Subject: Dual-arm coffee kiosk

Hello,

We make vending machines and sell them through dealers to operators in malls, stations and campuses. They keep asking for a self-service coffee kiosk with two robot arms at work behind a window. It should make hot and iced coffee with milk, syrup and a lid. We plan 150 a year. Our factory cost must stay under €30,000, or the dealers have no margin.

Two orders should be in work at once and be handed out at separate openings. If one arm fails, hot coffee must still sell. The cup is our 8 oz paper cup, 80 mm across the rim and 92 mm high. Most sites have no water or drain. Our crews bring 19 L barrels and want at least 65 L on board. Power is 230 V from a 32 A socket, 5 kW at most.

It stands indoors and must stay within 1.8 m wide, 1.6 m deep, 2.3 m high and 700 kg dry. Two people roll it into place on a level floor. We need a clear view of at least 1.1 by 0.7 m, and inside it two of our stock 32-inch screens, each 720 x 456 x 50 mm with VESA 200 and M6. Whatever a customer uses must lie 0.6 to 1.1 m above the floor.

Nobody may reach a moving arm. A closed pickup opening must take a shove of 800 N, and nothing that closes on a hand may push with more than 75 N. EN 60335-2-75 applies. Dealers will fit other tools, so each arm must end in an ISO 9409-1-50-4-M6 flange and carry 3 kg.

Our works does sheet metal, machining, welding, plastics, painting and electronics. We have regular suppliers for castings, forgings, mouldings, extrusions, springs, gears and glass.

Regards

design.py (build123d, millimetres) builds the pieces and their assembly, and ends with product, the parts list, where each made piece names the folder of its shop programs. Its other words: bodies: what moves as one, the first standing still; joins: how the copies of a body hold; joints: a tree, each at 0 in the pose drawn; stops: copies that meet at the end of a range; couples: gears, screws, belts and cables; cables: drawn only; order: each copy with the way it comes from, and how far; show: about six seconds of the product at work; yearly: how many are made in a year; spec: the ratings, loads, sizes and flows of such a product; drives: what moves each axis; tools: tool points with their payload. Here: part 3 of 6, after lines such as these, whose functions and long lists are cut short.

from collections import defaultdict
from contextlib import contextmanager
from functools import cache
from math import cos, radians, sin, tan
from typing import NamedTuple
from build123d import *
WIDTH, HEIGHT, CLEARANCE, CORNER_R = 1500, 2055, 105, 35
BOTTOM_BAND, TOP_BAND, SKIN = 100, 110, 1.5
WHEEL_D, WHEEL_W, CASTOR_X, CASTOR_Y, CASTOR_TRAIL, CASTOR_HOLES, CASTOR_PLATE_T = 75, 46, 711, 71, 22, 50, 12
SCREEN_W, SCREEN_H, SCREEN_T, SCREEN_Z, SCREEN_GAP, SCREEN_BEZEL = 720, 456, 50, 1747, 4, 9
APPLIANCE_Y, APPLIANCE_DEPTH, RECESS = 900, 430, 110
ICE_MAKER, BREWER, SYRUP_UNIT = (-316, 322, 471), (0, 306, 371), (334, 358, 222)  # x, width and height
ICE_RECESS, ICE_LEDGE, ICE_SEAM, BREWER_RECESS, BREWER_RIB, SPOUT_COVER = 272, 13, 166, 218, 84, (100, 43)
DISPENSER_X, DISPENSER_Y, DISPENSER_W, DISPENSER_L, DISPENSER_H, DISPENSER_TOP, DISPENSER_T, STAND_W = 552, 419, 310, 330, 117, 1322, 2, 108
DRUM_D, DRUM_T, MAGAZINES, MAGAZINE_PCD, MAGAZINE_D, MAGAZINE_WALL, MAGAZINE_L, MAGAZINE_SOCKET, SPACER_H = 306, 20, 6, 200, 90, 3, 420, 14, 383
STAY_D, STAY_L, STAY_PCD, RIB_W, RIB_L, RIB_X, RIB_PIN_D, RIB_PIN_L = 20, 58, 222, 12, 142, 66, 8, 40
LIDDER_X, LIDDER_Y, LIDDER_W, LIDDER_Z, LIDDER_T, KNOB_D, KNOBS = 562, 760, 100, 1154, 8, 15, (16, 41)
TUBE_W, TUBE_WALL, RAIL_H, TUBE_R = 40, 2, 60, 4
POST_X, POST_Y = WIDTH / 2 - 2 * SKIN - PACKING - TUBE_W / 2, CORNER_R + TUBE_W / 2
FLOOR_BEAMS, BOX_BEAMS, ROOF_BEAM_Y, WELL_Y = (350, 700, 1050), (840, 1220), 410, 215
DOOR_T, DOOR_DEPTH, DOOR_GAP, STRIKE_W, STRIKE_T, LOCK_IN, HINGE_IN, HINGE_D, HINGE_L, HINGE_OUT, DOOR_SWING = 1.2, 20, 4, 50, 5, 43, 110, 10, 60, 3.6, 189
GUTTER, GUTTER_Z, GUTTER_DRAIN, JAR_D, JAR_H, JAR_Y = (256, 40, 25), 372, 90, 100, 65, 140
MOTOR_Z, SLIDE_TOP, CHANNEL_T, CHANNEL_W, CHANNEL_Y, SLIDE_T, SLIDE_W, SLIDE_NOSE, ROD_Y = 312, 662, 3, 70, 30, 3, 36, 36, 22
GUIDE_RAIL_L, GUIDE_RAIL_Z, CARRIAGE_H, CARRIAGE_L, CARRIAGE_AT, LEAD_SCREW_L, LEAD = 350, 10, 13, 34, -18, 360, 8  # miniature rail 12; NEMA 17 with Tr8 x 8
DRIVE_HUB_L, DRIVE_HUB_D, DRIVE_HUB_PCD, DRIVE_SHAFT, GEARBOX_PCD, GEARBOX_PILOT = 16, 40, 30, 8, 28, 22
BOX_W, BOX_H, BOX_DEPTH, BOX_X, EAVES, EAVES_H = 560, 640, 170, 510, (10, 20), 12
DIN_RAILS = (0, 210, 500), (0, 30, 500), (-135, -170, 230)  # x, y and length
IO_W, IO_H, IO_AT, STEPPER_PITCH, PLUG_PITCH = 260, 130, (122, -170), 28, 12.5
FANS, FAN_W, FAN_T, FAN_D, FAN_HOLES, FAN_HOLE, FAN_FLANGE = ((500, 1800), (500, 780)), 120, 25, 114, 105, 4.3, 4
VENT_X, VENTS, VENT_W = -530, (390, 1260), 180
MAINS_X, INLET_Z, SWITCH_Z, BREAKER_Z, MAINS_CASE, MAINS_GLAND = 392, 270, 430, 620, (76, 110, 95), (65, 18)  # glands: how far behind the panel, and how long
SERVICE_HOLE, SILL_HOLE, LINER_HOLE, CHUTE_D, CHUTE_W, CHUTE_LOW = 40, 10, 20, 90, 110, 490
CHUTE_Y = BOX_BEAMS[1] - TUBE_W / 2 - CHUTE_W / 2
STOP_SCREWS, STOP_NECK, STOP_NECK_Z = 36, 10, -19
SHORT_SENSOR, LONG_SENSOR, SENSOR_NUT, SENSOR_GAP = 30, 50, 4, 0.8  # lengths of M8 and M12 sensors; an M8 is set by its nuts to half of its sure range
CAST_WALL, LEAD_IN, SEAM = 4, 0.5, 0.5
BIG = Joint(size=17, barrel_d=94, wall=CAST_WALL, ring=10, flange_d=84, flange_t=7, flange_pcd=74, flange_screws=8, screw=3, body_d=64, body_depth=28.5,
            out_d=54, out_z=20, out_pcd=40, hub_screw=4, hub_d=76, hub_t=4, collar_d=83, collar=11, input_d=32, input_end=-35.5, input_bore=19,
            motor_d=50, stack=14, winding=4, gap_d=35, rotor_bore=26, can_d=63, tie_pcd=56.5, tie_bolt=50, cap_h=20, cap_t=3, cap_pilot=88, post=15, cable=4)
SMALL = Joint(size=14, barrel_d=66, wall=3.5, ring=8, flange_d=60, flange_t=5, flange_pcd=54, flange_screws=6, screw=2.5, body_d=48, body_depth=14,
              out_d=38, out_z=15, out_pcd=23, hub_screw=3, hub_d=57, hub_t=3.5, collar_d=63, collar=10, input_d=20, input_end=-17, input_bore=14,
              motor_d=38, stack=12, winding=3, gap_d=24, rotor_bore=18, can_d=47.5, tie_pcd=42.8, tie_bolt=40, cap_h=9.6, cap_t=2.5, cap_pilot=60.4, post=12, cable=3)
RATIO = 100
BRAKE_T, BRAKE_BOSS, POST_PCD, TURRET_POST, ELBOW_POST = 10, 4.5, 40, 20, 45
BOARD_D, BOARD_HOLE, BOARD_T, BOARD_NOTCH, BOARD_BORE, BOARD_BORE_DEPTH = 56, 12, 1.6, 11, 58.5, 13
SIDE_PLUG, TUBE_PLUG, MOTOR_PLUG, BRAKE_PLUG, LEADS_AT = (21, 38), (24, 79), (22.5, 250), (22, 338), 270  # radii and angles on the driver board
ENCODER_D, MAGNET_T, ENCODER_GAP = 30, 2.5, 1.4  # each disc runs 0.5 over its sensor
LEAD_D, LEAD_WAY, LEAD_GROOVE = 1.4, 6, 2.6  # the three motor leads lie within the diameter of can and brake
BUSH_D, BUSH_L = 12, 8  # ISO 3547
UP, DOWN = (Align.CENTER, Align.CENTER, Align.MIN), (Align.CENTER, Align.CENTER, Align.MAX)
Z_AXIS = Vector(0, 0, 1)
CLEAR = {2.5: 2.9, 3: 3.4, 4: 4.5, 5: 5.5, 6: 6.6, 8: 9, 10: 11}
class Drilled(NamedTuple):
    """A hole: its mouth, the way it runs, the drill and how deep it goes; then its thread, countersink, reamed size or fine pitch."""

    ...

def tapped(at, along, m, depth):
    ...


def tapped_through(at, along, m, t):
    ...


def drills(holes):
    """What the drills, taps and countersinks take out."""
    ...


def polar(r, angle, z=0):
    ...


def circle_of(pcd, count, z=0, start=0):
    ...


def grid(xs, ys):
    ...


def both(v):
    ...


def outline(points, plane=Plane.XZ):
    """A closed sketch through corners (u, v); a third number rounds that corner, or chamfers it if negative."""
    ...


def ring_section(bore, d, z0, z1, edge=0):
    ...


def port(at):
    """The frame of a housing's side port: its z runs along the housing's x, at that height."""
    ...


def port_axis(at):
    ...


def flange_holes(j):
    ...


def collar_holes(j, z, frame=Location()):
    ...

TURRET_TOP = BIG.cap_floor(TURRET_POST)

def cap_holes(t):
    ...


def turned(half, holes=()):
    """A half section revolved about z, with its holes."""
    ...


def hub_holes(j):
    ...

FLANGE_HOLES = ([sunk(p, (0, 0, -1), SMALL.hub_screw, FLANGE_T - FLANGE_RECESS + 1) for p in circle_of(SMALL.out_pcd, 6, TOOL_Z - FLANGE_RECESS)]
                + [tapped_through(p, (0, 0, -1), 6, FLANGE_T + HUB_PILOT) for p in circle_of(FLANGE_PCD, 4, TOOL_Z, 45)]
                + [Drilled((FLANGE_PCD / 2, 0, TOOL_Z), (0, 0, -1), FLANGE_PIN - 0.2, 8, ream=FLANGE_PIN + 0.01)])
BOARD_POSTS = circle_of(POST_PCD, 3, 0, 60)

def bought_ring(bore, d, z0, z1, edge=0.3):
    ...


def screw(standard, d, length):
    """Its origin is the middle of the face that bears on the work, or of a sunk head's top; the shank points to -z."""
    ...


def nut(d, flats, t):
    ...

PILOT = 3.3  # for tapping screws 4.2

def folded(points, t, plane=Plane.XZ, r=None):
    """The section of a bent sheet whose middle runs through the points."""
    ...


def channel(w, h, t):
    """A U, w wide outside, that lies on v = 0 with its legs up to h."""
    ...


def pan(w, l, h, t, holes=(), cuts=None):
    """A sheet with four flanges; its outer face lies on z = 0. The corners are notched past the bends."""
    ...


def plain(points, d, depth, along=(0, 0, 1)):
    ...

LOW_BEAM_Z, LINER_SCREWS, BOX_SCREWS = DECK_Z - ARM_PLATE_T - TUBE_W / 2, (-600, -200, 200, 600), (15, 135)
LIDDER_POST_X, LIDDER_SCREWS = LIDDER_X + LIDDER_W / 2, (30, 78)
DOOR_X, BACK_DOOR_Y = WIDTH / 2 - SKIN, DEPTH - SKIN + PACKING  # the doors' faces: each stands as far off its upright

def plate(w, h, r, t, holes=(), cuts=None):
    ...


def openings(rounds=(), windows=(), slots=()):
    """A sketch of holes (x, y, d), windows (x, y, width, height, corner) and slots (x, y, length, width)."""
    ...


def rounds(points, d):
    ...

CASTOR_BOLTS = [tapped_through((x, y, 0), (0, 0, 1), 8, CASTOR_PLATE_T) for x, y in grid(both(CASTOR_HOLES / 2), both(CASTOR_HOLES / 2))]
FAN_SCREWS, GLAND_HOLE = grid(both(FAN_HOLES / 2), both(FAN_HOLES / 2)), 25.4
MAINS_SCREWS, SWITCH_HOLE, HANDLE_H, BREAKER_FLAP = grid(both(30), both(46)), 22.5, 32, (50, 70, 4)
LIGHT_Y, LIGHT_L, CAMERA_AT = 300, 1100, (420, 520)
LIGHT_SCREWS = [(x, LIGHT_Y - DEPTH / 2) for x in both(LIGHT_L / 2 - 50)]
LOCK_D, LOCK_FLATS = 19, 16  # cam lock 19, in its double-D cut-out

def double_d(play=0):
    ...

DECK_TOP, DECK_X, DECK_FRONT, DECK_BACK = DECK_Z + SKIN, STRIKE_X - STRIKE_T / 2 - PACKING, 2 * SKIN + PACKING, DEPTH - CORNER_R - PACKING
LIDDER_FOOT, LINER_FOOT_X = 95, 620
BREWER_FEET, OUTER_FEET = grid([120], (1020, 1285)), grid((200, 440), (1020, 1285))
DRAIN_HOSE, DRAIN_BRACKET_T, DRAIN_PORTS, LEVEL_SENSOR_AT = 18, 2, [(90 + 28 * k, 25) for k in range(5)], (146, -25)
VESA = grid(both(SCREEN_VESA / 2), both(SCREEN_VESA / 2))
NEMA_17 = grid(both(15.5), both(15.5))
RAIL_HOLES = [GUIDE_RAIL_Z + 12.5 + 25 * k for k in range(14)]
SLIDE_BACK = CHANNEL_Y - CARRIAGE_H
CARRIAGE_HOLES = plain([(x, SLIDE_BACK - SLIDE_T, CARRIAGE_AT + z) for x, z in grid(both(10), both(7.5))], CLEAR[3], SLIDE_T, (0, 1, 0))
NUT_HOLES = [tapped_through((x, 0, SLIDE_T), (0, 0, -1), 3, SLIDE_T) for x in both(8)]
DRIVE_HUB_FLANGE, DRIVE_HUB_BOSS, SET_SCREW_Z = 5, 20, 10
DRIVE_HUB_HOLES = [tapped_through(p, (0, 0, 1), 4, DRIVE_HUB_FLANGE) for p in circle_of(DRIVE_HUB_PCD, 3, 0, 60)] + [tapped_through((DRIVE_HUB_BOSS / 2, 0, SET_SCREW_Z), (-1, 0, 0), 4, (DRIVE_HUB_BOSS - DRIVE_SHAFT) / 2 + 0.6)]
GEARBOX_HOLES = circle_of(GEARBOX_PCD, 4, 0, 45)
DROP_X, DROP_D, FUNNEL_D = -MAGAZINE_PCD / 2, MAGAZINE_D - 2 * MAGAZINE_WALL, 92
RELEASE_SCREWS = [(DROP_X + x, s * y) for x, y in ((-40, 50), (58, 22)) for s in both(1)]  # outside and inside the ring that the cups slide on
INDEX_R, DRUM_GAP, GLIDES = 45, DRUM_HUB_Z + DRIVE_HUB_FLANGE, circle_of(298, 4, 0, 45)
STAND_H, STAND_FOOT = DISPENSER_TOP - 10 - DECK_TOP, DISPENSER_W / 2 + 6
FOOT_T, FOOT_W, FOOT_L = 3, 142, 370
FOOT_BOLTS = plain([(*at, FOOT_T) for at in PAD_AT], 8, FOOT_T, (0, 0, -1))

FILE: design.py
def make_stand_foot():
    """A U under the stand, bolted through the deck to four pads."""
    with BuildPart() as foot:
        with BuildSketch():
            with Locations((STAND_FOOT - FOOT_W / 2, 0)):
                RectangleRounded(FOOT_W, FOOT_L, 4)
            RectangleRounded(DISPENSER_W - 30, DISPENSER_L - 30, 10, mode=Mode.SUBTRACT)
        extrude(amount=FOOT_T)
        add(drills(FOOT_BOLTS), mode=Mode.SUBTRACT)
    return foot.part


def make_glide():
    """Half a millimetre under the drum: it takes a push on the magazines off the gearmotor's shaft."""
    return bought_ring(0, 10, 0, DRUM_GAP - 0.5, 1)


MAGAZINE_AT = circle_of(MAGAZINE_PCD, MAGAZINES)
DRUM_HOLES = plain([(*h.at[:2], DRUM_T) for h in DRIVE_HUB_HOLES[:3]], CLEAR[4], DRUM_T + 0.2, (0, 0, -1))
INDEX_PILOT = Drilled((INDEX_R, 0, 0), (0, 0, 1), PILOT, 15)  # the head of this screw is the index sensor's mark


def make_drum():
    with BuildPart() as drum:
        Cylinder(DRUM_D / 2, DRUM_T, align=UP)
        Hole(DRIVE_HUB_BOSS / 2 + 0.1)
        with Locations(*[(x, y, DRUM_T) for x, y, _ in MAGAZINE_AT]):
            CounterBoreHole(DROP_D / 2, MAGAZINE_D / 2 + 0.2, MAGAZINE_SOCKET)
        add(drills(DRUM_HOLES + [INDEX_PILOT]), mode=Mode.SUBTRACT)
    return drum.part


def make_magazine_tube():
    """Satin acrylic; it holds a stack of cups."""
    return turned(ring_section(DROP_D, MAGAZINE_D, 0, MAGAZINE_L))


def make_magazine_stay():
    """Stands on the drum between two tubes."""
    return turned(ring_section(0, STAY_D, 0, STAY_L))


SPACER_T = 4


def make_magazine_spacer():
    with BuildPart() as spacer:
        Cylinder(MAGAZINE_PCD / 2 + MAGAZINE_D / 2 + 6, SPACER_T, align=UP)
        extrude(openings(rounds(MAGAZINE_AT, MAGAZINE_D + 0.2) + [(0, 0, 60)]), SPACER_T, mode=Mode.SUBTRACT)
    return spacer.part


LIDDER_H, ANVIL_H, ANVIL_W, ANVIL_T, ANVIL_SCREW_Z = 150, 43, 70, 4, 26
LIDDER_BEND, LIDDER_TOE = 10, (45, 15)  # the foot tapers from there to that half width
LIDDER_BOLTS = plain([(x, 0, LIDDER_T) for x in LIDDER_SCREWS], CLEAR[8], LIDDER_T + 1, (0, 0, -1))
LIDDER_HOLES = plain([(LIDDER_T, y, LIDDER_Z - DECK_TOP + z) for y, z in grid(both(35), (30, 120))], CLEAR[5], LIDDER_T, (-1, 0, 0))
ANVIL_TAPS = [tapped_through((0, y, ANVIL_SCREW_Z), (-1, 0, 0), 5, ANVIL_T) for y in both(20)]
ANVIL_HOLES = plain([(LIDDER_T, *h.at[1:]) for h in ANVIL_TAPS], CLEAR[5], LIDDER_T + 1, (-1, 0, 0))


def make_lidder_post():
    """A lean of 150 N on the magazine's top gives 90 MPa at the foot, and 3 kN at most on a bolt."""
    t, (taper, toe) = LIDDER_T, LIDDER_TOE
    with BuildPart() as part:
        extrude(folded([(t / 2, LIDDER_Z - DECK_TOP + LIDDER_H), (t / 2, t / 2), (LIDDER_FOOT, t / 2)], t, r=LIDDER_BEND), LIDDER_W / 2, both=True)
        for s in both(1):
            extrude(outline([(taper, s * LIDDER_W / 2), (LIDDER_FOOT, s * toe), (LIDDER_FOOT, s * LIDDER_W / 2)], Plane.XY), t, dir=Z_AXIS, mode=Mode.SUBTRACT)
        add(drills(LIDDER_HOLES + ANVIL_HOLES + LIDDER_BOLTS), mode=Mode.SUBTRACT)
    return part.part

def make_lidder_anvil():
    """The arm stands the cup on it, so that the lid is pressed on against the cup's foot."""
    t = ANVIL_T
    with BuildPart() as anvil:
        extrude(folded([(-t / 2, ANVIL_SCREW_Z - 9), (-t / 2, ANVIL_H - t / 2), (-(LIDDER_W + ANVIL_W) / 2, ANVIL_H - t / 2)], t), ANVIL_W / 2, both=True)
        add(drills(ANVIL_TAPS), mode=Mode.SUBTRACT)
    return anvil.part


# ---------------------------------------------------------------- electrical box
# It hangs on the left, away from the hoses, and is drawn as seen through the side door: its back on z = 0, y up.
BOX_Y = sum(BOX_BEAMS) / 2
BOX_TOP_HOLES = plain([(y - BOX_Y, BOX_H / 2 - SKIN, z) for y in BOX_BEAMS for z in BOX_SCREWS], 4.8, SKIN, (0, 1, 0))
TAB_W, TAB_Y, TAB_SCREW, BOX_GLAND = 22, 230, 13, (-250, 160)
DIN_SCREWS, IO_HOLES = [(x + u, y) for x, y, length in DIN_RAILS for u in both(length / 2 - 10)], grid((5 - IO_W / 2, 0, IO_W / 2 - 5), both(IO_H / 2 - 5))
BOX_POSTS = [(IO_AT[0] + x, IO_AT[1] + y) for x, y in IO_HOLES]
BOX_PORTS = [(0, 120, 490, 14), (0, -80, 490, 14), (IO_AT[0], -260, IO_W - 10, 14)]  # the cables leave through these slits; their trim leaves 11, too little for a finger


def make_electrical_box():
    # Its corners are welded tight after folding; the beads are left out
    vents = [(x, BOX_H / 2 - down, 120, 5) for x in both(130) for down in (20, 30)]
    cuts = openings(rounds(DIN_SCREWS, PILOT) + rounds(BOX_POSTS, CLEAR[3]) + [(*BOX_GLAND, GLAND_HOLE)], slots=vents + BOX_PORTS)
    return pan(BOX_W, BOX_H, BOX_DEPTH, SKIN, BOX_TOP_HOLES, cuts)


def make_drip_roof():
    """Welded on the box, lips down: it overhangs walls, vents and cover. Drawn open side up."""
    holes = rounds([(h.at[0], h.at[2] - BOX_DEPTH / 2) for h in BOX_TOP_HOLES], 4.8)
    return pan(BOX_W + 2 * EAVES[0], BOX_DEPTH + 2 * EAVES[1], EAVES_H, SKIN, cuts=openings(holes))


def make_cover_tab():
    """Spot welded inside a wall of the box, at x = 0; the cover lies on z = 0."""
    t = SKIN
    with BuildPart() as tab:
        extrude(folded([(-t / 2, -TAB_W), (-t / 2, -t / 2), (-TAB_W, -t / 2)], t), 15, both=True)
        add(drills(plain([(-TAB_SCREW, 0, -t)], PILOT, t)), mode=Mode.SUBTRACT)
    return tab.part


def edge_trim(length, w):
    with BuildPart() as trim:
        extrude(Pos(0, 0, -1.5) * openings(slots=[(0, 0, length + 5, w + 5)]), SKIN + 3)
        extrude(openings(slots=[(0, 0, length + 6, w + 6)]) - openings(slots=[(0, 0, length, w)]), SKIN, mode=Mode.SUBTRACT)
        extrude(openings(slots=[(0, 0, length - 3, w - 3)]), 5, both=True, mode=Mode.SUBTRACT)
    return trim.part


LID_LIP = 24
BOX_COVER_HOLES = plain(grid(both(BOX_W / 2 - SKIN - TAB_SCREW), both(TAB_Y)), 5.5, SKIN)


def make_box_cover():
    with BuildPart() as cover:
        extrude(folded(channel(BOX_W + 2 * SKIN + 2, LID_LIP, SKIN), SKIN), BOX_H / 2 - 1, both=True)
        extrude(openings(slots=[(x, y, 160, 5) for x in both(120) for y in (230, 242, 254, 266)]), SKIN, mode=Mode.SUBTRACT)
        add(drills(BOX_COVER_HOLES), mode=Mode.SUBTRACT)
    return cover.part


# The board's plugs: x, and 1 on its upper edge or -1 on its lower
STEPPERS = [f"{side} {axis}" for side in ("left", "right") for axis in ("lift", "flap", "shutter", "turret")]
LOWER_PLUGS = ("left lift up", "left lift down", "left release sensors", "left release", "left lidder", "left shutter open", "tank", "leak", "bin", None,
               "right lift up", "right lift down", "right release sensors", "right release", "right lidder", "right shutter open", "pump", "valve", "syrup")
IO_PLUGS = {name: (STEPPER_PITCH * (k - 3.5), 1) for k, name in enumerate(STEPPERS)} | {name: (PLUG_PITCH * (k - 9), -1) for k, name in enumerate(LOWER_PLUGS) if name}
PLUG_IN = 7  # from the board's edge
IO_FEEDS = {name: (s * (IO_W / 2 - PLUG_IN), y) for name, s, y in (("supply", -1, -40), ("shutters", -1, 0), ("left lane", -1, 25), ("to lanes", -1, 45), ("host", 1, -30), ("logic", 1, 0), ("right lane", 1, 25))}
# No two power plugs have the same number of poles, and those that are live while a hatch is open are too wide for a lane's socket.
POLES = {"left lane": 2, "right lane": 3, "to lanes": 4, "shutters": 5, "logic": 6}
POLE_PITCH, PEG_AT, PEG_HOLE = 3.96, (-3.4, -1.5), 1.45  # shrouded JST VH socket; its peg is placed from pin 1
FIRST_PINS = {name: (x, y - (POLES[name] - 1) * POLE_PITCH / 2) for name, (x, y) in IO_FEEDS.items() if name in POLES}
IO_PEGS = [(x + PEG_AT[0], y + PEG_AT[1]) for x, y in FIRST_PINS.values()]


def make_control_board(pegs=IO_PEGS):
    return plate(IO_W, IO_H, 3, BOARD_T, cuts=openings(rounds(IO_HOLES, 3.2) + rounds(pegs, PEG_HOLE)))


DIN_W, DIN_H, DIN_CROWN = 35, 7.5, 27  # top-hat rail to EN 60715
GEAR_GAP = 8
GEAR = {  # rail, count, width, height and depth of what clips on the rails
    "Display supply": (0, 1, 40, 125, 114), "Control supply": (0, 1, 63, 125, 127), "Arm supply": (0, 2, 125, 125, 127),
    "Terminal row": (1, 1, 110, 55, 62), "Safety relay": (1, 1, 90, 100, 115), "Arm controller": (1, 2, 70, 135, 120), "Router": (1, 1, 35, 115, 95), "Host computer": (1, 1, 62, 125, 125),
    "Contactor": (2, 2, 45, 77, 86), "Fuse row": (2, 1, 100, 60, 62),
}


def top_hat_rail(length):
    with BuildPart() as rail:
        side = [(DIN_CROWN / 2, 0), (DIN_CROWN / 2, DIN_H - 1), (DIN_W / 2, DIN_H - 1), (DIN_W / 2, DIN_H), (DIN_CROWN / 2 - 1, DIN_H), (DIN_CROWN / 2 - 1, 1)]
        extrude(outline(side + [(-y, z) for y, z in reversed(side)], Plane.YZ), length / 2, both=True)
        extrude(openings(rounds(grid(both(length / 2 - 10), [0]), 5.2)), 1, mode=Mode.SUBTRACT)
    return rail.part


def gear(name):
    """A housing whose latches snap behind the rail's flanges, with a row of terminals along its upper and lower edge."""
    _, _, w, h, depth = GEAR[name]
    with BuildPart() as housing:
        latch = [(DIN_W / 2 - 0.5, DIN_H), (DIN_W / 2 - 0.5, 28), (DIN_W / 2, 28), (DIN_W / 2, DIN_H - 1), (DIN_W / 2 - 0.6, DIN_H - 1), (DIN_W / 2 + 0.4, 3), (DIN_W / 2 + 1.5, 3)]
        side = [*latch, (DIN_W / 2 + 1.5, 28), (DIN_W / 2 + 3.5, 28), (DIN_W / 2 + 3.5, 3), (h / 2, 3), (h / 2, depth - 14), (h / 2 - 12, depth - 14), (h / 2 - 12, depth)]
        extrude(outline(side + [(-y, z) for y, z in reversed(side)], Plane.YZ), w / 2, both=True)
        with Locations((0, 0, depth - 14)):
            with GridLocations(9, h - 12, int(w // 10), 2):
                Cylinder(2.2, 8, mode=Mode.SUBTRACT)
    return housing.part


# ---------------------------------------------------------------- bought pieces of the cabinet
CASTOR_HEAD = 3


def make_castor_top():
    with BuildPart() as top:
        add(Pos(0, 0, -CASTOR_HEAD) * plate(68, 68, 6, CASTOR_HEAD, cuts=openings(rounds([h.at for h in CASTOR_BOLTS], CLEAR[8]))))
        Cylinder(26, 12, align=DOWN)
    return top.part


AXLE_Z = WHEEL_D / 2 - CLEARANCE


def make_castor_fork():
    leg = [(-26, -24), (28, -24), (CASTOR_TRAIL + 14, AXLE_Z + 4), (CASTOR_TRAIL + 10, AXLE_Z - 12, 6), (CASTOR_TRAIL - 12, AXLE_Z - 12, 6), (-26, -40)]
    with BuildPart() as fork:
        extrude(outline(leg, Plane.YZ), WHEEL_W / 2 + 8, both=True)
        with Locations((0, CASTOR_TRAIL, AXLE_Z)):
            Cylinder(WHEEL_D / 2 + 3, WHEEL_W + 2, rotation=(0, 90, 0), mode=Mode.SUBTRACT)
        with Locations((0, 0, -34)):
            Box(WHEEL_W + 2, 100, 60, align=DOWN, mode=Mode.SUBTRACT)
        revolve(ring_section(0, 54, -25, -12.2, 2), Axis.Z)
        extrude(folded([(15, -25), (54, -25), (70, -52)], 3, Plane.YZ), WHEEL_W / 2, both=True)  # the brake's pedal
        add(Pos(0, CASTOR_TRAIL, AXLE_Z) * Rot(0, 90, 0) * bought_ring(0, 12, -WHEEL_W / 2 - 13.5, WHEEL_W / 2 + 13.5, 2.5))
    return fork.part


def make_castor_wheel():
    return turned(outline([(6.1, -WHEEL_W / 2), (WHEEL_D / 2, -WHEEL_W / 2, 6), (WHEEL_D / 2, WHEEL_W / 2, 6), (6.1, WHEEL_W / 2)]))


PIN_SEAT = Vector(POST_X + TUBE_W / 2 - TUBE_R - DOOR_X - HINGE_OUT, HINGE_OUT - DOOR_GAP - TUBE_R)  # from the hinge's axis to the middle of the post's corner
SOCKET_SEAT = Vector(-1, 1) * (HINGE_OUT + 2 * DOOR_T)  # and to that of the door's


def hinge_half(half, z, seat, r):
    """Drop-shaped: its ridge along x beds on the corner that it is welded to."""
    with BuildPart() as part:
        revolve(half, Axis.Z)
        with Locations((HINGE_D / 2 - 1.5, 0, z)):
            Box(seat.length - r - HINGE_D / 2 + 2.5, 4, HINGE_L / 2 - 6, align=(Align.MIN, Align.CENTER, Align.CENTER))
        with Locations((seat.length, 0, 0)):
            Cylinder(r, HINGE_L, mode=Mode.SUBTRACT)
    return part.part


def make_hinge_pin_half():
    return hinge_half(outline([(0, -HINGE_L / 2), (HINGE_D / 2, -HINGE_L / 2, 4), (HINGE_D / 2, 0), (3, 0), (3, 22, -1), (0, 22)]), 2 - HINGE_L / 4, PIN_SEAT, TUBE_R)


def make_hinge_socket_half():
    return hinge_half(outline([(3.1, 0), (HINGE_D / 2, 0), (HINGE_D / 2, HINGE_L / 2, 4), (0, HINGE_L / 2), (0, 23), (3.1, 23)]), HINGE_L / 4 - 2, SOCKET_SEAT, 2 * DOOR_T)


LOCK_GRIP = DOOR_DEPTH + STRIKE_T + 1


def make_lock_barrel():
    """Its head lies on the door's face at z = 0; z points into the cabinet."""
    with BuildPart() as barrel:
        revolve(outline([(0, -2.5), (11.5, -2.5, 2), (11.5, 0), (0, 0)]), Axis.Z)
        extrude(double_d(), LOCK_GRIP - 0.2)
        revolve(ring_section(0, 8.2, 10, LOCK_GRIP), Axis.Z, mode=Mode.SUBTRACT)
        Box(8, 2, 12, mode=Mode.SUBTRACT)  # the keyway
    return barrel.part


def make_lock_nut():
    return nut(LOCK_D, 22, 3)


def make_lock_cam():
    with BuildPart() as cam:
        with BuildSketch(Plane.XY.offset(LOCK_GRIP)):
            with Locations((16, 0)):
                SlotOverall(48, 16)
        extrude(amount=2)
        revolve(ring_section(0, 8, 10.2, LOCK_GRIP + 5), Axis.Z)
    return cam.part


def make_door_sensor():
    """A sensor's face lies on z = 0, and its lead leaves the far end."""
    return bought_ring(0, 12, 0, LONG_SENSOR, LEAD_IN)


def make_cup_sensor():
    return make_door_sensor()


def make_hand_sensor():
    return make_door_sensor()


def make_pane_sensor():
    return make_door_sensor()


def make_level_sensor():
    return make_door_sensor()


STUD_L = 12


def make_earth_stud():
    return turned(outline([(0, 0), (6, 0), (6, 2.5), (4.3, 2.5), (4.3, 7), (2.5, 7), (2.5, STUD_L, -LEAD_IN), (0, STUD_L)]))


def make_stop_nut():
    with BuildPart() as part:
        add(nut(8, 13, 6.8))
        revolve(outline([(4, 6.8), (6.1, 6.8), (5.2, 9.2), (4, 9.2)]), Axis.Z)
    return part.part


STOP_H, STOP_HOLES = 52, plain([(x, 0, 3) for x in both(STOP_SCREWS)], 4.8, 3, (0, 0, -1))


def make_stop_button():
    """It sits outside on a side rail, between the doors; its lead passes the rail in a neck."""
    with BuildPart() as station:
        add(plate(2 * STOP_SCREWS + 16, 20, 4, 3, STOP_HOLES))
        add(plate(RAIL_H - 8, RAIL_H - 8, 6, 28))
        revolve(outline([(0, 28), (14, 28), (14, 38), (20, 38), (20, STOP_H - 2, 8), (0, STOP_H)]), Axis.Z)
        with Locations((0, STOP_NECK_Z)):
            Cylinder(STOP_NECK / 2 - 0.5, TUBE_W + 2, align=DOWN)
    return station.part


SCREEN_TAPS = [tapped((x, y, 0), (0, 0, 1), 6, 10) for x, y in VESA]


def make_screen_case():
    with BuildPart() as case:
        add(plate(SCREEN_W, SCREEN_H, 2, SCREEN_T, SCREEN_TAPS))
        with Locations((0, 0, SCREEN_T)):
            Box(SCREEN_W - 2 * SCREEN_BEZEL, SCREEN_H - 2 * SCREEN_BEZEL, 4, align=DOWN, mode=Mode.SUBTRACT)
    return case.part


def make_screen_panel():
    return plate(SCREEN_W - 2 * SCREEN_BEZEL - 3, SCREEN_H - 2 * SCREEN_BEZEL - 3, 0, 3)


LIGHT_TAPS, CAMERA_TAPS = [tapped((x, 0, 0), (0, 0, 1), 4, 9) for x, _ in LIGHT_SCREWS], [tapped((x, 0, 0), (0, 0, 1), 4, 9) for x in both(22)]


def make_ceiling_light():
    return plate(LIGHT_L, 80, 4, 22, LIGHT_TAPS)


def make_camera():
    return turned(outline([(0, 0), (35, 0), (35, 18), (27, 18), (27, 50, 26), (0, 50)]), CAMERA_TAPS)


def make_fan_frame():
    """Two flanges on a round duct; the nuts lie in its open corners."""
    with BuildPart() as frame:
        for z in (0, FAN_T - FAN_FLANGE):
            add(Pos(0, 0, z) * plate(FAN_W, FAN_W, 6, FAN_FLANGE, cuts=openings(rounds(FAN_SCREWS, FAN_HOLE))))
        Cylinder(FAN_W / 2 - 0.5, FAN_T, align=UP)
        Hole(FAN_D / 2 + 1)
        Cylinder(21, 3, align=UP)
        for angle in (0, 90):
            Box(FAN_D + 4, 5, 3, align=UP, rotation=(0, 0, angle))
    return frame.part


def make_fan_rotor():
    with BuildPart() as blades:
        revolve(ring_section(0, 42, 3.3, FAN_T - 2), Axis.Z)
        with Locations((0, 0, 14)):
            with PolarLocations(37, 7):
                Box(36, 26, 1.2, rotation=(35, 0, 0))
    return blades.part


def make_vent_screen():
    return plate(VENT_W + 30, 240, 6, 1)


MAINS_TAPS = [tapped((x, y, 0), (0, 0, -1), 4, 10) for x, y in MAINS_SCREWS]


def mains_case():
    """A closed case behind the panel, which lies on z = 0, with a gland in its upper and its lower end."""
    (w, h, depth), (behind, length) = MAINS_CASE, MAINS_GLAND
    with BuildPart() as case:
        extrude(openings(windows=[(0, 0, w, h, 5)]), -depth)
        with Locations((0, 0, -behind)):
            Cylinder(13, h + 2 * length, rotation=(90, 0, 0))
        add(drills(MAINS_TAPS), mode=Mode.SUBTRACT)
    return case.part


def make_main_switch():
    with BuildPart() as switch:
        add(mains_case())
        Cylinder(SWITCH_HOLE / 2 - 0.25, SKIN + 1, align=UP)
        Cylinder(4.1, 30, mode=Mode.SUBTRACT)
    return switch.part


def make_main_switch_handle():
    """It is pushed onto the switch from outside; when it is off, its eye takes a padlock."""
    with BuildPart() as handle:
        revolve(outline([(0, -14.9), (4, -14.9, -LEAD_IN), (4, SKIN + 1.1), (27, SKIN + 1.1), (27, 12, 2), (0, 12)]), Axis.Z)
        extrude(Pos(0, 0, 12) * openings(windows=[(0, 0, 12, 48, 4)]), HANDLE_H - 12)
        with Locations((0, 12, 22)):
            Cylinder(4, 12, rotation=(0, 90, 0), mode=Mode.SUBTRACT)
    return handle.part


def make_leakage_breaker():
    """Lever and test button lie under a lockable flap that stands through the rear panel."""
    w, h, r = BREAKER_FLAP
    with BuildPart() as breaker:
        add(mains_case())
        extrude(openings(windows=[(0, 0, w - 1, h - 1, r)]), 14)
        fillet(breaker.faces().sort_by(Axis.Z)[-1].edges(), 2)
    return breaker.part


def grommet(hole, t):
    """Lines a hole in a sheet that lies on z = 0."""
    r = hole / 2
    return turned(outline([(r - 2, -2), (r, -2), (r + 0.8, 0), (r, 0), (r, t), (r + 3, t), (r + 3, t + 2, 1), (r - 2, t + 2, 1)]))


def make_inlet_gland():
    return turned(outline([(7, -9), (12.5, -9), (12.5, 0), (16, 0), (16, 7), (13, 7), (13, 28, 6), (7, 28)]))


def make_gland_nut():
    return nut(25, 32, 5)


STEPPER_TAPS = [tapped((x, y, 0), (0, 0, -1), 3, 4.5) for x, y in NEMA_17]


def stepper_body(top, length):
    with BuildPart() as body:
        with BuildSketch(Plane.XY.offset(top)) as square:
            Rectangle(42.3, 42.3)
            chamfer(square.vertices(), 4.5)
        extrude(amount=-length)
    return body.part


def make_slide_motor():
    with BuildPart() as motor:
        add(stepper_body(0, 48))
        Cylinder(19, 78, align=DOWN)  # its brake
        Cylinder(11, 2, align=UP)
        Cylinder(4.1, 60, mode=Mode.SUBTRACT)
        add(drills(STEPPER_TAPS), mode=Mode.SUBTRACT)
    return motor.part


def make_lead_screw():
    return bought_ring(0, 8, -29.8, LEAD_SCREW_L, LEAD_IN)


def make_lead_nut():
    return turned(outline([(4.05, -9.5), (5.1, -9.5), (5.1, SLIDE_T), (11, SLIDE_T), (11, SLIDE_T + 3.5), (4.05, SLIDE_T + 3.5)]), plain([h.at for h in NUT_HOLES], 3.5, 4))


def make_guide_rail():
    with BuildPart() as rail:
        side = [(6, CHANNEL_Y), (6, CHANNEL_Y - 4), (5, CHANNEL_Y - 5), (6, CHANNEL_Y - 6), (6, CHANNEL_Y - 8)]
        extrude(outline(side + [(-x, y) for x, y in reversed(side)], Plane.XY.offset(GUIDE_RAIL_Z)), GUIDE_RAIL_L, dir=Z_AXIS)
        with Locations(*[Location((0, CHANNEL_Y - 8, z), (90, 0, 0)) for z in RAIL_HOLES]):
            CounterBoreHole(1.75, 3, 4.5, 9)
    return rail.part


CARRIAGE_TAPS = [tapped((h.at[0], SLIDE_BACK, h.at[2]), (0, 1, 0), 3, 3.6) for h in CARRIAGE_HOLES]


def make_carriage():
    with BuildPart() as carriage:
        side = [(13.5, SLIDE_BACK), (13.5, CHANNEL_Y - 3), (6.05, CHANNEL_Y - 3), (6.05, CHANNEL_Y - 4), (5.07, CHANNEL_Y - 5), (6.05, CHANNEL_Y - 6), (6.05, CHANNEL_Y - 8.2)]
        extrude(outline(side + [(-x, y) for x, y in reversed(side)], Plane.XY.offset(CARRIAGE_AT)), CARRIAGE_L / 2, both=True)
        add(drills(CARRIAGE_TAPS), mode=Mode.SUBTRACT)
    return carriage.part


def make_home_sensor():
    return bought_ring(0, 8, 0, SHORT_SENSOR, LEAD_IN)


def make_guard_sensor():
    return make_home_sensor()


GEARBOX_TAPS, GEARBOX_DEPTH, GEARMOTOR_LEAD = [tapped(p, (0, 0, -1), 3, 7) for p in GEARBOX_HOLES], 43, 50


def make_gearmotor():
    """A worm gearbox under z = 0, with its stepper toward +y."""
    with BuildPart() as motor:
        with Locations((0, 5, 0)):
            Box(42, 50, GEARBOX_DEPTH, align=DOWN)
        add(Pos(0, 30, -GEARBOX_DEPTH / 2) * Rot(90, 0, 0) * stepper_body(0, 38))
        Cylinder(GEARBOX_PILOT / 2, 2, align=UP)
        Cylinder(DRIVE_SHAFT / 2 + 0.1, 30, mode=Mode.SUBTRACT)
        add(drills(GEARBOX_TAPS), mode=Mode.SUBTRACT)
    return motor.part


SHAFT_FLAT = DRIVE_SHAFT / 2 - 1


def make_gearmotor_shaft():
    with BuildPart() as shaft:
        revolve(ring_section(0, DRIVE_SHAFT - 0.01, -14.8, 20, 0.3), Axis.Z)
        with Locations((SHAFT_FLAT, 0, 5)):
            Box(3, DRIVE_SHAFT, 20, align=(Align.MIN, Align.CENTER, Align.MIN), mode=Mode.SUBTRACT)
    return shaft.part


def make_set_screw():
    return bought_ring(0, 4, -6, 0, 0.5)


RELEASE_TAPS = [tapped((x - DROP_X, y, 0), (0, 0, -1), 3, 8) for x, y in RELEASE_SCREWS]


def make_release_housing():
    with BuildPart() as housing:
        flange = [(-47, 57, 5), (15, 57, 20), (65, 29, 5)]
        extrude(outline(flange + [(x, -y, r) for x, y, r in reversed(flange)], Plane.XY), 10, dir=-Z_AXIS)
        Hole(50)
        revolve(outline([(FUNNEL_D / 2, 0), (52, 0), (52, -45), (DROP_D / 2, -45), (DROP_D / 2, -35), (48, -35), (48, -20), (DROP_D / 2, -20), (DROP_D / 2, -15)]), Axis.Z)
        with Locations((0, 72, -4)):
            Box(46, 44, 60, align=DOWN)  # its gearmotor, the park switch and the drop sensor
        add(drills(RELEASE_TAPS), mode=Mode.SUBTRACT)
    return housing.part


def make_release_ring():
    with BuildPart() as ring:
        revolve(ring_section(DROP_D + 1, 95.6, -34.8, -20.2), Axis.Z)
        with Locations((0, 0, -27.5)):
            with PolarLocations(DROP_D / 2 + 0.3, 6):
                Cylinder(3.8, 10)  # the spiral cams under the lowest cup's rim
    return ring.part


LIDDER_TAPS = [tapped((0, *h.at[1:]), (-1, 0, 0), 5, 14) for h in LIDDER_HOLES]
KNOB_TAPS = [tapped((-LIDDER_W, 0, LIDDER_Z - DECK_TOP + z), (1, 0, 0), 4, 5) for z in KNOBS]


def make_lid_dispenser():
    """Drawn on its post. It drops a lid from its magazine and presses it on."""
    low = LIDDER_Z - DECK_TOP
    with BuildPart() as unit:
        with Locations((-LIDDER_W / 2, 0, low)):
            Box(LIDDER_W, LIDDER_W + 10, LIDDER_H, align=UP)
            Cylinder(45, LIDDER_H + 300, align=UP)
            Cylinder(42, 60, mode=Mode.SUBTRACT)
        add(drills(LIDDER_TAPS + KNOB_TAPS), mode=Mode.SUBTRACT)
    return unit.part


def make_lidder_knob():
    return turned(outline([(0, -4), (2, -4, -0.4), (2, 0), (KNOB_D / 2, 0, 1), (KNOB_D / 2, 6, 2), (0, 6)]))


def foot_taps(middle, feet):
    return [tapped((x - middle, y - APPLIANCE_Y, 0), (0, 0, 1), 6, 12) for x, y in feet]


ICE_TAPS, SYRUP_TAPS = foot_taps(ICE_MAKER[0], [(-x, y) for x, y in OUTER_FEET]), foot_taps(SYRUP_UNIT[0], OUTER_FEET)
BREWER_TAPS = foot_taps(BREWER[0], [(s * x, y) for x, y in BREWER_FEET for s in both(1)])


def appliance(w, h, recess_h, spouts, feet):
    """A case that stands on z = 0 with its front on y = 0, with a recess for the cup, a drip grate, spouts (x, d) and the threads of its feet."""
    with BuildPart() as case:
        Box(w, APPLIANCE_DEPTH, h, align=(Align.CENTER, Align.MIN, Align.MIN))
        fillet(case.edges().filter_by(Axis.Y).group_by(Axis.Z)[-1], 4)
        with Locations((0, 0, 14)):
            Box(w - 24, 2 * RECESS, recess_h - 14, align=UP, mode=Mode.SUBTRACT)
            with Locations((0, RECESS / 2)):
                with GridLocations(24, 1, int(w // 24) - 2, 1):
                    Box(8, RECESS - 24, 16, mode=Mode.SUBTRACT)
        for x, d in spouts:
            with Locations((x, RECESS / 2 - 5, recess_h)):
                Cylinder(d / 2, 22, align=DOWN)
                Cylinder(d / 2 - 1.5, 22, align=DOWN, mode=Mode.SUBTRACT)
        add(drills(feet), mode=Mode.SUBTRACT)
    return case.part


def make_ice_maker():
    _, w, h = ICE_MAKER
    with BuildPart() as maker:
        add(appliance(w, h, ICE_RECESS, [(0, 56)], ICE_TAPS))
        with Locations((0, 0, ICE_RECESS)):
            Box(w, 8, ICE_LEDGE, align=UP)
        with Locations((0, RECESS, ICE_SEAM)):
            Box(w - 24, 4, 3, mode=Mode.SUBTRACT)
    return maker.part


def make_brewer():
    _, w, h = BREWER
    with BuildPart() as brewer:
        add(appliance(w, h, BREWER_RECESS, [], BREWER_TAPS))
        with Locations((0, RECESS / 2 + 1, BREWER_RECESS)):
            Box(SPOUT_COVER[0], RECESS - 2, SPOUT_COVER[1], align=DOWN)
        with Locations(*[(x, RECESS / 2 - 5, BREWER_RECESS - SPOUT_COVER[1]) for x in both(9)]):  # its spouts
            Cylinder(3.5, 22, align=UP, mode=Mode.SUBTRACT)
        with Locations((0, RECESS, BREWER_RIB)):
            Box(w - 24, 6, 6)
        with BuildSketch(Plane.XY.offset(h)):
            with Locations((0, APPLIANCE_DEPTH / 2 + 30)):
                RectangleRounded(200, 220, 30)
        extrude(amount=190, taper=-5)  # bean hopper
        with Locations((0, CHUTE_Y - APPLIANCE_Y)):  # the grounds leave through its floor
            Cylinder(CHUTE_D / 2 - 2, 80, align=UP, mode=Mode.SUBTRACT)
    return brewer.part


FITTING_Y, FITTINGS = 25, (98, 121, 144, 167, 190)
FITTING_TAPS = [tapped((SYRUP_UNIT[1] / 2, FITTING_Y, z), (-1, 0, 0), 10, 7) for z in FITTINGS]


def make_syrup_unit():
    with BuildPart() as unit:
        add(appliance(*SYRUP_UNIT[1:], 186, [(x, 7) for x in (-20, -10, 0, 10, 20)], SYRUP_TAPS))
        add(drills(FITTING_TAPS), mode=Mode.SUBTRACT)
    return unit.part


def make_hose_fitting():
    return turned(outline([(2, -6), (5, -6), (5, 0), (7, 0), (7, 14, 2), (3.1, 14), (3.1, 4), (2, 4)]))


# What stands on the leak tray
BARREL_D, BARREL_H, FRIDGE, BIN, TANK, PUMP, BOTTLE_D, BOTTLE_H = 270, 490, (400, 420, 560), (195, 520, 260), (160, 160, 230), (90, 180, 100), 100, 240
BARREL_NECK, BOTTLE_NECK, HOSE_D, VALVE_BOSS, VALVE_PORT, VALVE_H = 55, 32, 6, 10, (30, 14), 62


def bottle(d, h, neck):
    r = d / 2
    return turned(outline([(0, 0), (r, 0, 0.1 * d), (r, 0.75 * h, 0.15 * d), (neck / 2, 0.88 * h), (neck / 2, h), (neck / 2 - 2, h), (neck / 2 - 2, 0.87 * h), (r - 2, 0.745 * h, 0.15 * d), (r - 2, 2, 0.1 * d), (0, 2)]))


def make_water_barrel():
    return bottle(BARREL_D, BARREL_H, BARREL_NECK)


def make_syrup_bottle():
    return bottle(BOTTLE_D, BOTTLE_H, BOTTLE_NECK)


def suction_cap(neck):
    """Stretched by 3% over a neck whose mouth lies on z = 0. It grips the hose, and lets air in through a filter."""
    r, bore = 0.97 * neck / 2, HOSE_D / 2
    with BuildPart() as cap:
        revolve(outline([(bore, 0), (r, 0), (r, -16, -1), (r + 2.5, -16), (r + 2.5, 3, 2), (bore + 2, 3), (bore + 2, 8), (bore, 8)]), Axis.Z)
        with Locations((neck / 3, 0, 3)):
            Cylinder(4, 5, align=UP)
    return cap.part


def make_barrel_cap():
    return suction_cap(BARREL_NECK)


def make_bottle_cap():
    return suction_cap(BOTTLE_NECK)


def make_drip_jar():
    """Its lid has a hole for the gutter's hose."""
    r, bore = JAR_D / 2, DRAIN_HOSE / 2 + 0.5
    return turned(outline([(0, 0), (r, 0, 5), (r, JAR_H, 2), (bore, JAR_H), (bore, JAR_H - 1.5), (r - 1.5, JAR_H - 1.5), (r - 1.5, 1.5, 4), (0, 1.5)]))


def vessel(w, l, h):
    with BuildPart() as part:
        add(plate(w, l, 20, h))
        add(Pos(0, 0, 3) * plate(w - 6, l - 6, 17, h), mode=Mode.SUBTRACT)
    return part.part


def make_waste_bin():
    """It is lifted over the back door's sill by the grips in its ends."""
    with BuildPart() as part:
        add(vessel(*BIN))
        extrude(Plane.XZ * openings(slots=[(0, BIN[2] - 30, 100, 28)]), BIN[1], both=True, mode=Mode.SUBTRACT)
    return part.part


TANK_PORTS = [(0, -50), (-30, 30), (0, 30), (0, 0)]  # filling; to ice maker, brewer and syrup unit
VALVE_TAP = tapped_through((*TANK_PORTS[0], TANK[2] + VALVE_BOSS), (0, 0, -1), 10, VALVE_BOSS)


def make_buffer_tank():
    w, l, h = TANK
    with BuildPart() as tank:
        add(vessel(*TANK))
        add(Pos(0, 0, h) * plate(w, l, 20, 3, cuts=openings(rounds(TANK_PORTS, 8))))
        with Locations((45, -20, h + 3)):  # the head of its float switches
            Cylinder(12, 12, align=UP)
        with Locations(VALVE_TAP.at):
            Cylinder(12, VALVE_BOSS, align=DOWN)
        add(drills([VALVE_TAP]), mode=Mode.SUBTRACT)
    return tank.part


def make_fill_valve():
    """Screwed into the tank's lid. It is shut without current, so the barrels can't siphon through the pump."""
    reach, z = VALVE_PORT
    with BuildPart() as valve:
        revolve(outline([(2, -9), (5, -9, -LEAD_IN), (5, 0), (12, 0), (12, 2 * z), (15, 2 * z), (15, VALVE_H, 2), (0, VALVE_H), (0, 6), (2, 6)]), Axis.Z)
        revolve(port(z) * ring_section(HOSE_D + 0.2, 14, 8, reach), port_axis(z))
    return valve.part


def make_milk_fridge():
    w, l, h = FRIDGE
    with BuildPart() as fridge:
        Box(w, l, h, align=UP)
        with Locations((w / 2 - 45, 0, 60)):  # the seam of its door
            Box(4, l, h, align=UP, mode=Mode.SUBTRACT)
            Box(4, l - 16, h - 68, align=UP)
    return fridge.part


def make_water_pump():
    w, l, h = PUMP
    with BuildPart() as pump:
        add(plate(w, l - 40, 8, 12))
        with Locations((0, 0, h - 45)):
            Cylinder(45, l, rotation=(90, 0, 0))
    return pump.part


def make_leak_probe():
    return bought_ring(0, 50, 0, 18, 3)


# ---------------------------------------------------------------- how the pieces go together
PLACES, BODIES = defaultdict(list), defaultdict(list, frame=[])
JOINS, JOINTS, COUPLES, STOPS, DRIVES, TOOLS, CABLES, ORDER = [], [], [], [], [], [], [], [[]]
WORLD, FLIP = Location(), Rot(180, 0, 0)
X, Y, Z = Vector(1, 0, 0), Vector(0, 1, 0), Z_AXIS
SCREW_KINDS = {"Cap screw": "ISO4762", "Sunk screw": "ISO10642", "Button screw": "ISO7380", "Tapping screw": "TAPPING"}


def spot(frame, p=(0, 0, 0)):
    return [round(v, 3) for v in (frame * Pos(p)).position]


def heading(frame, v=Z):
    return [round(c, 6) for c in ((frame * Pos(v)).position - frame.position).normalized()]


def put(name, place, body="frame"):
    PLACES[name].append(place)
    BODIES[body].append(f"{name}-{len(PLACES[name])}")
    return BODIES[body][-1]


def step(names, frame, way=None, travel=None, path=(), **more):
    """The copies come from one way, or along a path of straight moves that is listed from their place outward."""
    moves = {"path": [[round(c * v.length, 3) for c in heading(frame, v)] for v in path]} if path else {"from": heading(frame, way), "travel": travel}
    ORDER[-1].append({"put": list(names), **moves, **more})


def fit(name, place, way=None, travel=None, body="frame", join=None, path=()):
    """Places one copy as a step of its own; way is in the copy's own coordinates, and join is (other copy, kind)."""
    copy = put(name, place, body)
    step([copy], place, way, travel, path)
    if join:
        JOINS.append([copy, *join])
    return copy


def fasten(name, frame, seats, body="frame", beyond=None):
    """Screws at seats (point, the way the shank runs); those that run the same way go in together, machine screws with threadlocker. beyond: a further move out of a corner."""
    ways = defaultdict(list)
    for at, along, *_ in seats:
        ways[tuple(round(v, 4) for v in along)].append(put(name, frame * Plane(at, z_dir=-Vector(along)).location, body))
    for along, names in ways.items():
        way, travel = -Vector(along), float(name.rpartition("x")[2]) + 2
        step(names, frame, way, travel, [way * travel, beyond] if beyond else ())


def seats(holes, offset=0):
    return [(Vector(h.at) + Vector(h.along) * offset, h.along) for h in holes]


@contextmanager
def group(name, frame, way=None, travel=None, **more):
    ORDER.append([])
    yield
    steps = ORDER.pop()
    steps[0] = {"put": steps[0]["put"]} if "put" in steps[0] else steps[0]
    ORDER[-1].append({"group": name, "steps": steps})
    step([f"@{name}"], frame, way, travel, **more)


def joint(name, kind, on, moves, frame, axis=Z, travel=None, **more):
    JOINTS.append({"name": name, "type": kind, "on": on, "moves": moves, "at": spot(frame), "axis": heading(frame, axis), **({"range": list(travel)} if travel else {}), **more})


def laid(body, frame, r, *corners):
    """A run of cable from corner to corner, each corner rounded with r as far as there is room."""
    points = [Vector(p) for k, p in enumerate(corners) if k == 0 or (Vector(p) - Vector(corners[k - 1])).length > 0.01]
    legs = [b - a for a, b in zip(points, points[1:])]
    room = [leg.length / (1.01 if k in (0, len(legs) - 1) else 2.02) for k, leg in enumerate(legs)]
    marks = [(points[0], legs[0])]
    for k, (p, a, b) in enumerate(zip(points[1:], legs, legs[1:])):
        back = min(r * tan(radians(a.get_angle(b) / 2)), *room[k:k + 2])
        marks += [(p - a.normalized() * back, a), (p + b.normalized() * back, b)] if back > 0.01 else []
    return [[body, spot(frame, p), heading(frame, way)] for p, way in marks + [(points[-1], legs[-1])]]


def backward(run):
    return [[body, at, [-c for c in way]] for body, at, way in reversed(run)]


def cable(d, *runs, finish="black rubber"):
    CABLES.append({"d": d, "finish": finish, "through": [p for run in runs for p in run]})


def copies(name, shape):
    return [place * shape for place in PLACES[name]]


def screws(name):
    kind, _, size = name.rpartition(" ")
    return copies(name, screw(SCREW_KINDS[kind], *(float(v) for v in size.lstrip("M").split("x"))))

# ---------------------------------------------------------------- the arms
# The joints' own ranges; inside the kiosk the controllers also keep the arms off the deck, the fittings and each other.
# The base's zero looks straight forward: the arm turns from brewer to lift through the free middle, and its dead angle lies where the shoulder would point at the dispenser.
ARM_RANGE = {"base": 175, "shoulder": 135, "elbow": 150, "wrist 1": 175, "wrist 2": 175, "flange": 360}
# Big joints: 0.54 N m x 100 x 0.75 gives 40 N m without pause, and the driver's 8 A give 66; their reducer bears 51 and 70. Small joints: the reducer's own limits.
ARM_TORQUE, ARM_SPEED, PAYLOAD = {BIG: (40, 66), SMALL: (7.8, 20)}, 180, 3
NAMES = {BIG: "Big", SMALL: "Small"}
PLUG_H, BUS_LOOP, BEND = 5.5, {BIG: 22, SMALL: 11}, 3.2  # height over the board of the bus plugs' leads and of the corner over the tube; bend radius in cable diameters


def in_port(at, mouth, j):
    """The frame of a joint whose hub sits in a side port."""
    return port(at) * Pos(0, 0, mouth + j.socket_z) * FLIP


def cartridge(name, j, case, out, holder, driven):
    """Reducer, motor, brake and motor encoder. holder is the body of the housing, driven that of the output."""
    size, spins = NAMES[j], f"{name} rotor"
    with group(f"{name} cartridge", case, Z, 120):
        unit = [put(f"{size} reducer case", case, holder), put(f"{size} reducer output", out, driven), put(f"{size} reducer input", case, spins)]
        step(unit, case, Z, 10)
        with group(f"{name} rotor", case, -Z, 15):
            shaft = fit(f"{size} rotor shaft", case, Z, 10, spins, (unit[2], "glue"))
            fit("Tail bush", case * Pos(0, 0, j.board_z + ENCODER_GAP), -Z, BUSH_L + 2, spins, (shaft, "press"))
            magnets = fit(f"{size} rotor", case, -Z, 45, spins, (shaft, "glue"))
        with group(f"{name} stator", case, -Z, 55):
            shell = fit(f"{size} motor can", case, Z, 10, holder)
            coils = fit(f"{size} stator", case, Z, 35, holder, (shell, "glue"))
        races = [put("Tail bearing inner ring", case * Pos(0, 0, j.can_end), spins), put("Tail bearing outer ring", case * Pos(0, 0, j.can_end), holder)]
        step(races, case, -Z, 22)
        brake = [put(f"{size} brake body", case, holder), put(f"{size} brake disc", case, spins)]
        step(brake, case, -Z, 18)
        JOINS.extend([[races[0], shaft, "press"], [races[1], shell, "press"], [brake[1], shaft, "glue"]])
        fasten(f"Cap screw M{j.screw}x{j.tie_bolt}", case, [(p, Z) for p in circle_of(j.tie_pcd, 3, j.can_end - BRAKE_T)], holder)
        fit("Motor encoder ring", case * Pos(0, 0, j.board_z + ENCODER_GAP), -Z, 6, spins, (shaft, "glue"))
    fasten(f"Cap screw M{j.screw}x{j.flange_t + j.ring - 1}", case, seats(flange_holes(j), -j.flange_t), holder)
    joint(spins, "hinge", holder, spins, case)
    COUPLES.append({"follows": spins, "drive": name, "ratio": -RATIO, "between": [unit[2], unit[1]], "unit": True})
    DRIVES.append({"joint": name, "by": [coils, magnets], "rated": ARM_TORQUE[j][0], "peak": ARM_TORQUE[j][1], "speed": ARM_SPEED, "brake": True})
    back, groove, rim = j.can_end - BRAKE_T, (j.can_d - LEAD_GROOVE) / 2, BOARD_D / 2 - 2
    for u in (-1.6, 0, 1.6):  # from the winding through the can's notch, the brake's groove and the board's notch to the motor's plug
        way = [spot(Rot(0, 0, -LEADS_AT), (r, -u, z)) for r, z in ((j.motor_d / 2 - 2.4, j.stack_end - j.winding + 0.6), (groove, j.can_end + 1), (groove, back - 1))]
        cable(LEAD_D, laid(holder, case, BEND * LEAD_D, *way, j.over_board(rim + u / 2, LEADS_AT + 2 * u, 4), j.over_board(MOTOR_PLUG[0] + 1.5 * u, MOTOR_PLUG[1], 4)), finish="red plastic")
    for u in both(0.5):
        way = [polar(j.can_d / 2 - 1.5 + u, 10, back), j.over_board(rim + 1 + u, -6, 2), j.over_board(BRAKE_PLUG[0] + u, BRAKE_PLUG[1], 2)]
        cable(0.8, laid(holder, case, 2.5, *way), finish="blue plastic")


def tube_to_plug(j, case, body):
    """The bus leaves the cable tube behind the board and turns to its plugs, which it enters from the side."""
    return laid(body, case, BEND * j.cable, (0, 0, j.can_end), j.over_board(0, 0, BUS_LOOP[j]), j.over_board(*TUBE_PLUG, PLUG_H))


def plug_to_side(j, case, body, *onward):
    """The bus leaves its plugs sideways, passes the board's edge and runs along the motor can."""
    r = j.can_d / 2 + j.cable / 2 + 0.5
    return laid(body, case, BEND * j.cable, j.over_board(*SIDE_PLUG, PLUG_H), j.over_board(r, 0, PLUG_H), (r, 0, onward[0][2]), *onward)


def tube_in(j, out, travel, body, seat):
    """A cable tube with its lining, bonded into that seat."""
    with group(f"cable tube in {seat}", out, Z, travel):
        tube = fit(f"{NAMES[j]} cable tube", out, Z, 10, body, (seat, "glue"))
        fit(f"{NAMES[j]} tube lining", out, Z, 115, body, (tube, "glue"))
    return tube


def hub_on(j, out, driven, piece=None):
    """The tube is bonded into the hub last, while the bush centres its tail."""
    hub_copy = fit(piece or f"{NAMES[j]} hub", out, Z, 15, driven)
    holes = FLANGE_HOLES[:6] if piece else hub_holes(j)[:6]
    fasten(f"Sunk screw M{j.hub_screw}x{12 if j is BIG else 10}", out, seats(holes, 0.1), driven)
    return hub_copy, tube_in(j, out, 115, driven, hub_copy)


def close_up(j, case, out, holder, driven, tube, length=None, lid=None):
    """Driver board, output encoder ring, posts, seal and cap."""
    length = length or j.post
    fit("Driver board", case * Pos(0, 0, j.board_z) * FLIP, Z, length + 10, holder)
    fit("Output encoder ring", out * Pos(0, 0, j.tube_end), -Z, length + 10, driven, (tube, "clamp"))
    step([put(f"Post M3x{length}", case * Pos(x, y, j.board_z - BOARD_T) * FLIP, holder) for x, y, _ in BOARD_POSTS], case, -Z, length + 12)
    floor = case * Pos(0, 0, j.cap_floor(length))
    rim, seal = (TURRET_TOP, SMALL) if lid else (j.rim(length), j)
    fit(f"{NAMES[seal]} cap seal", case * Pos(0, 0, rim + 3.3), -Z, 8, holder)
    fit(lid or f"{NAMES[j]} cap", floor, -Z, 25, holder)
    fasten("Sunk screw M3x8", floor, seats(cap_holes(j.cap_t), 0.1), holder)


def module(name, j, case, out, holder, driven, length=None, piece=None):
    cartridge(name, j, case, out, holder, driven)
    hub_copy, tube = hub_on(j, out, driven, piece)
    close_up(j, case, out, holder, driven, tube, length)
    return hub_copy


def collar_up(j, out, body, link, screwed=True):
    """The radial screws of a socket, and the elastic sleeve that hides them."""
    if screwed:
        fasten(f"Sunk screw M{j.hub_screw}x{2 * j.hub_screw}", out, seats(collar_holes(j, j.socket_z + j.collar / 2), 0.3), body)
    band = put(f"{NAMES[j]} sleeve", out, body)
    ORDER[-1].append({"put": [band], "in_place": "opened"})
    JOINS.append([band, link, "press"])
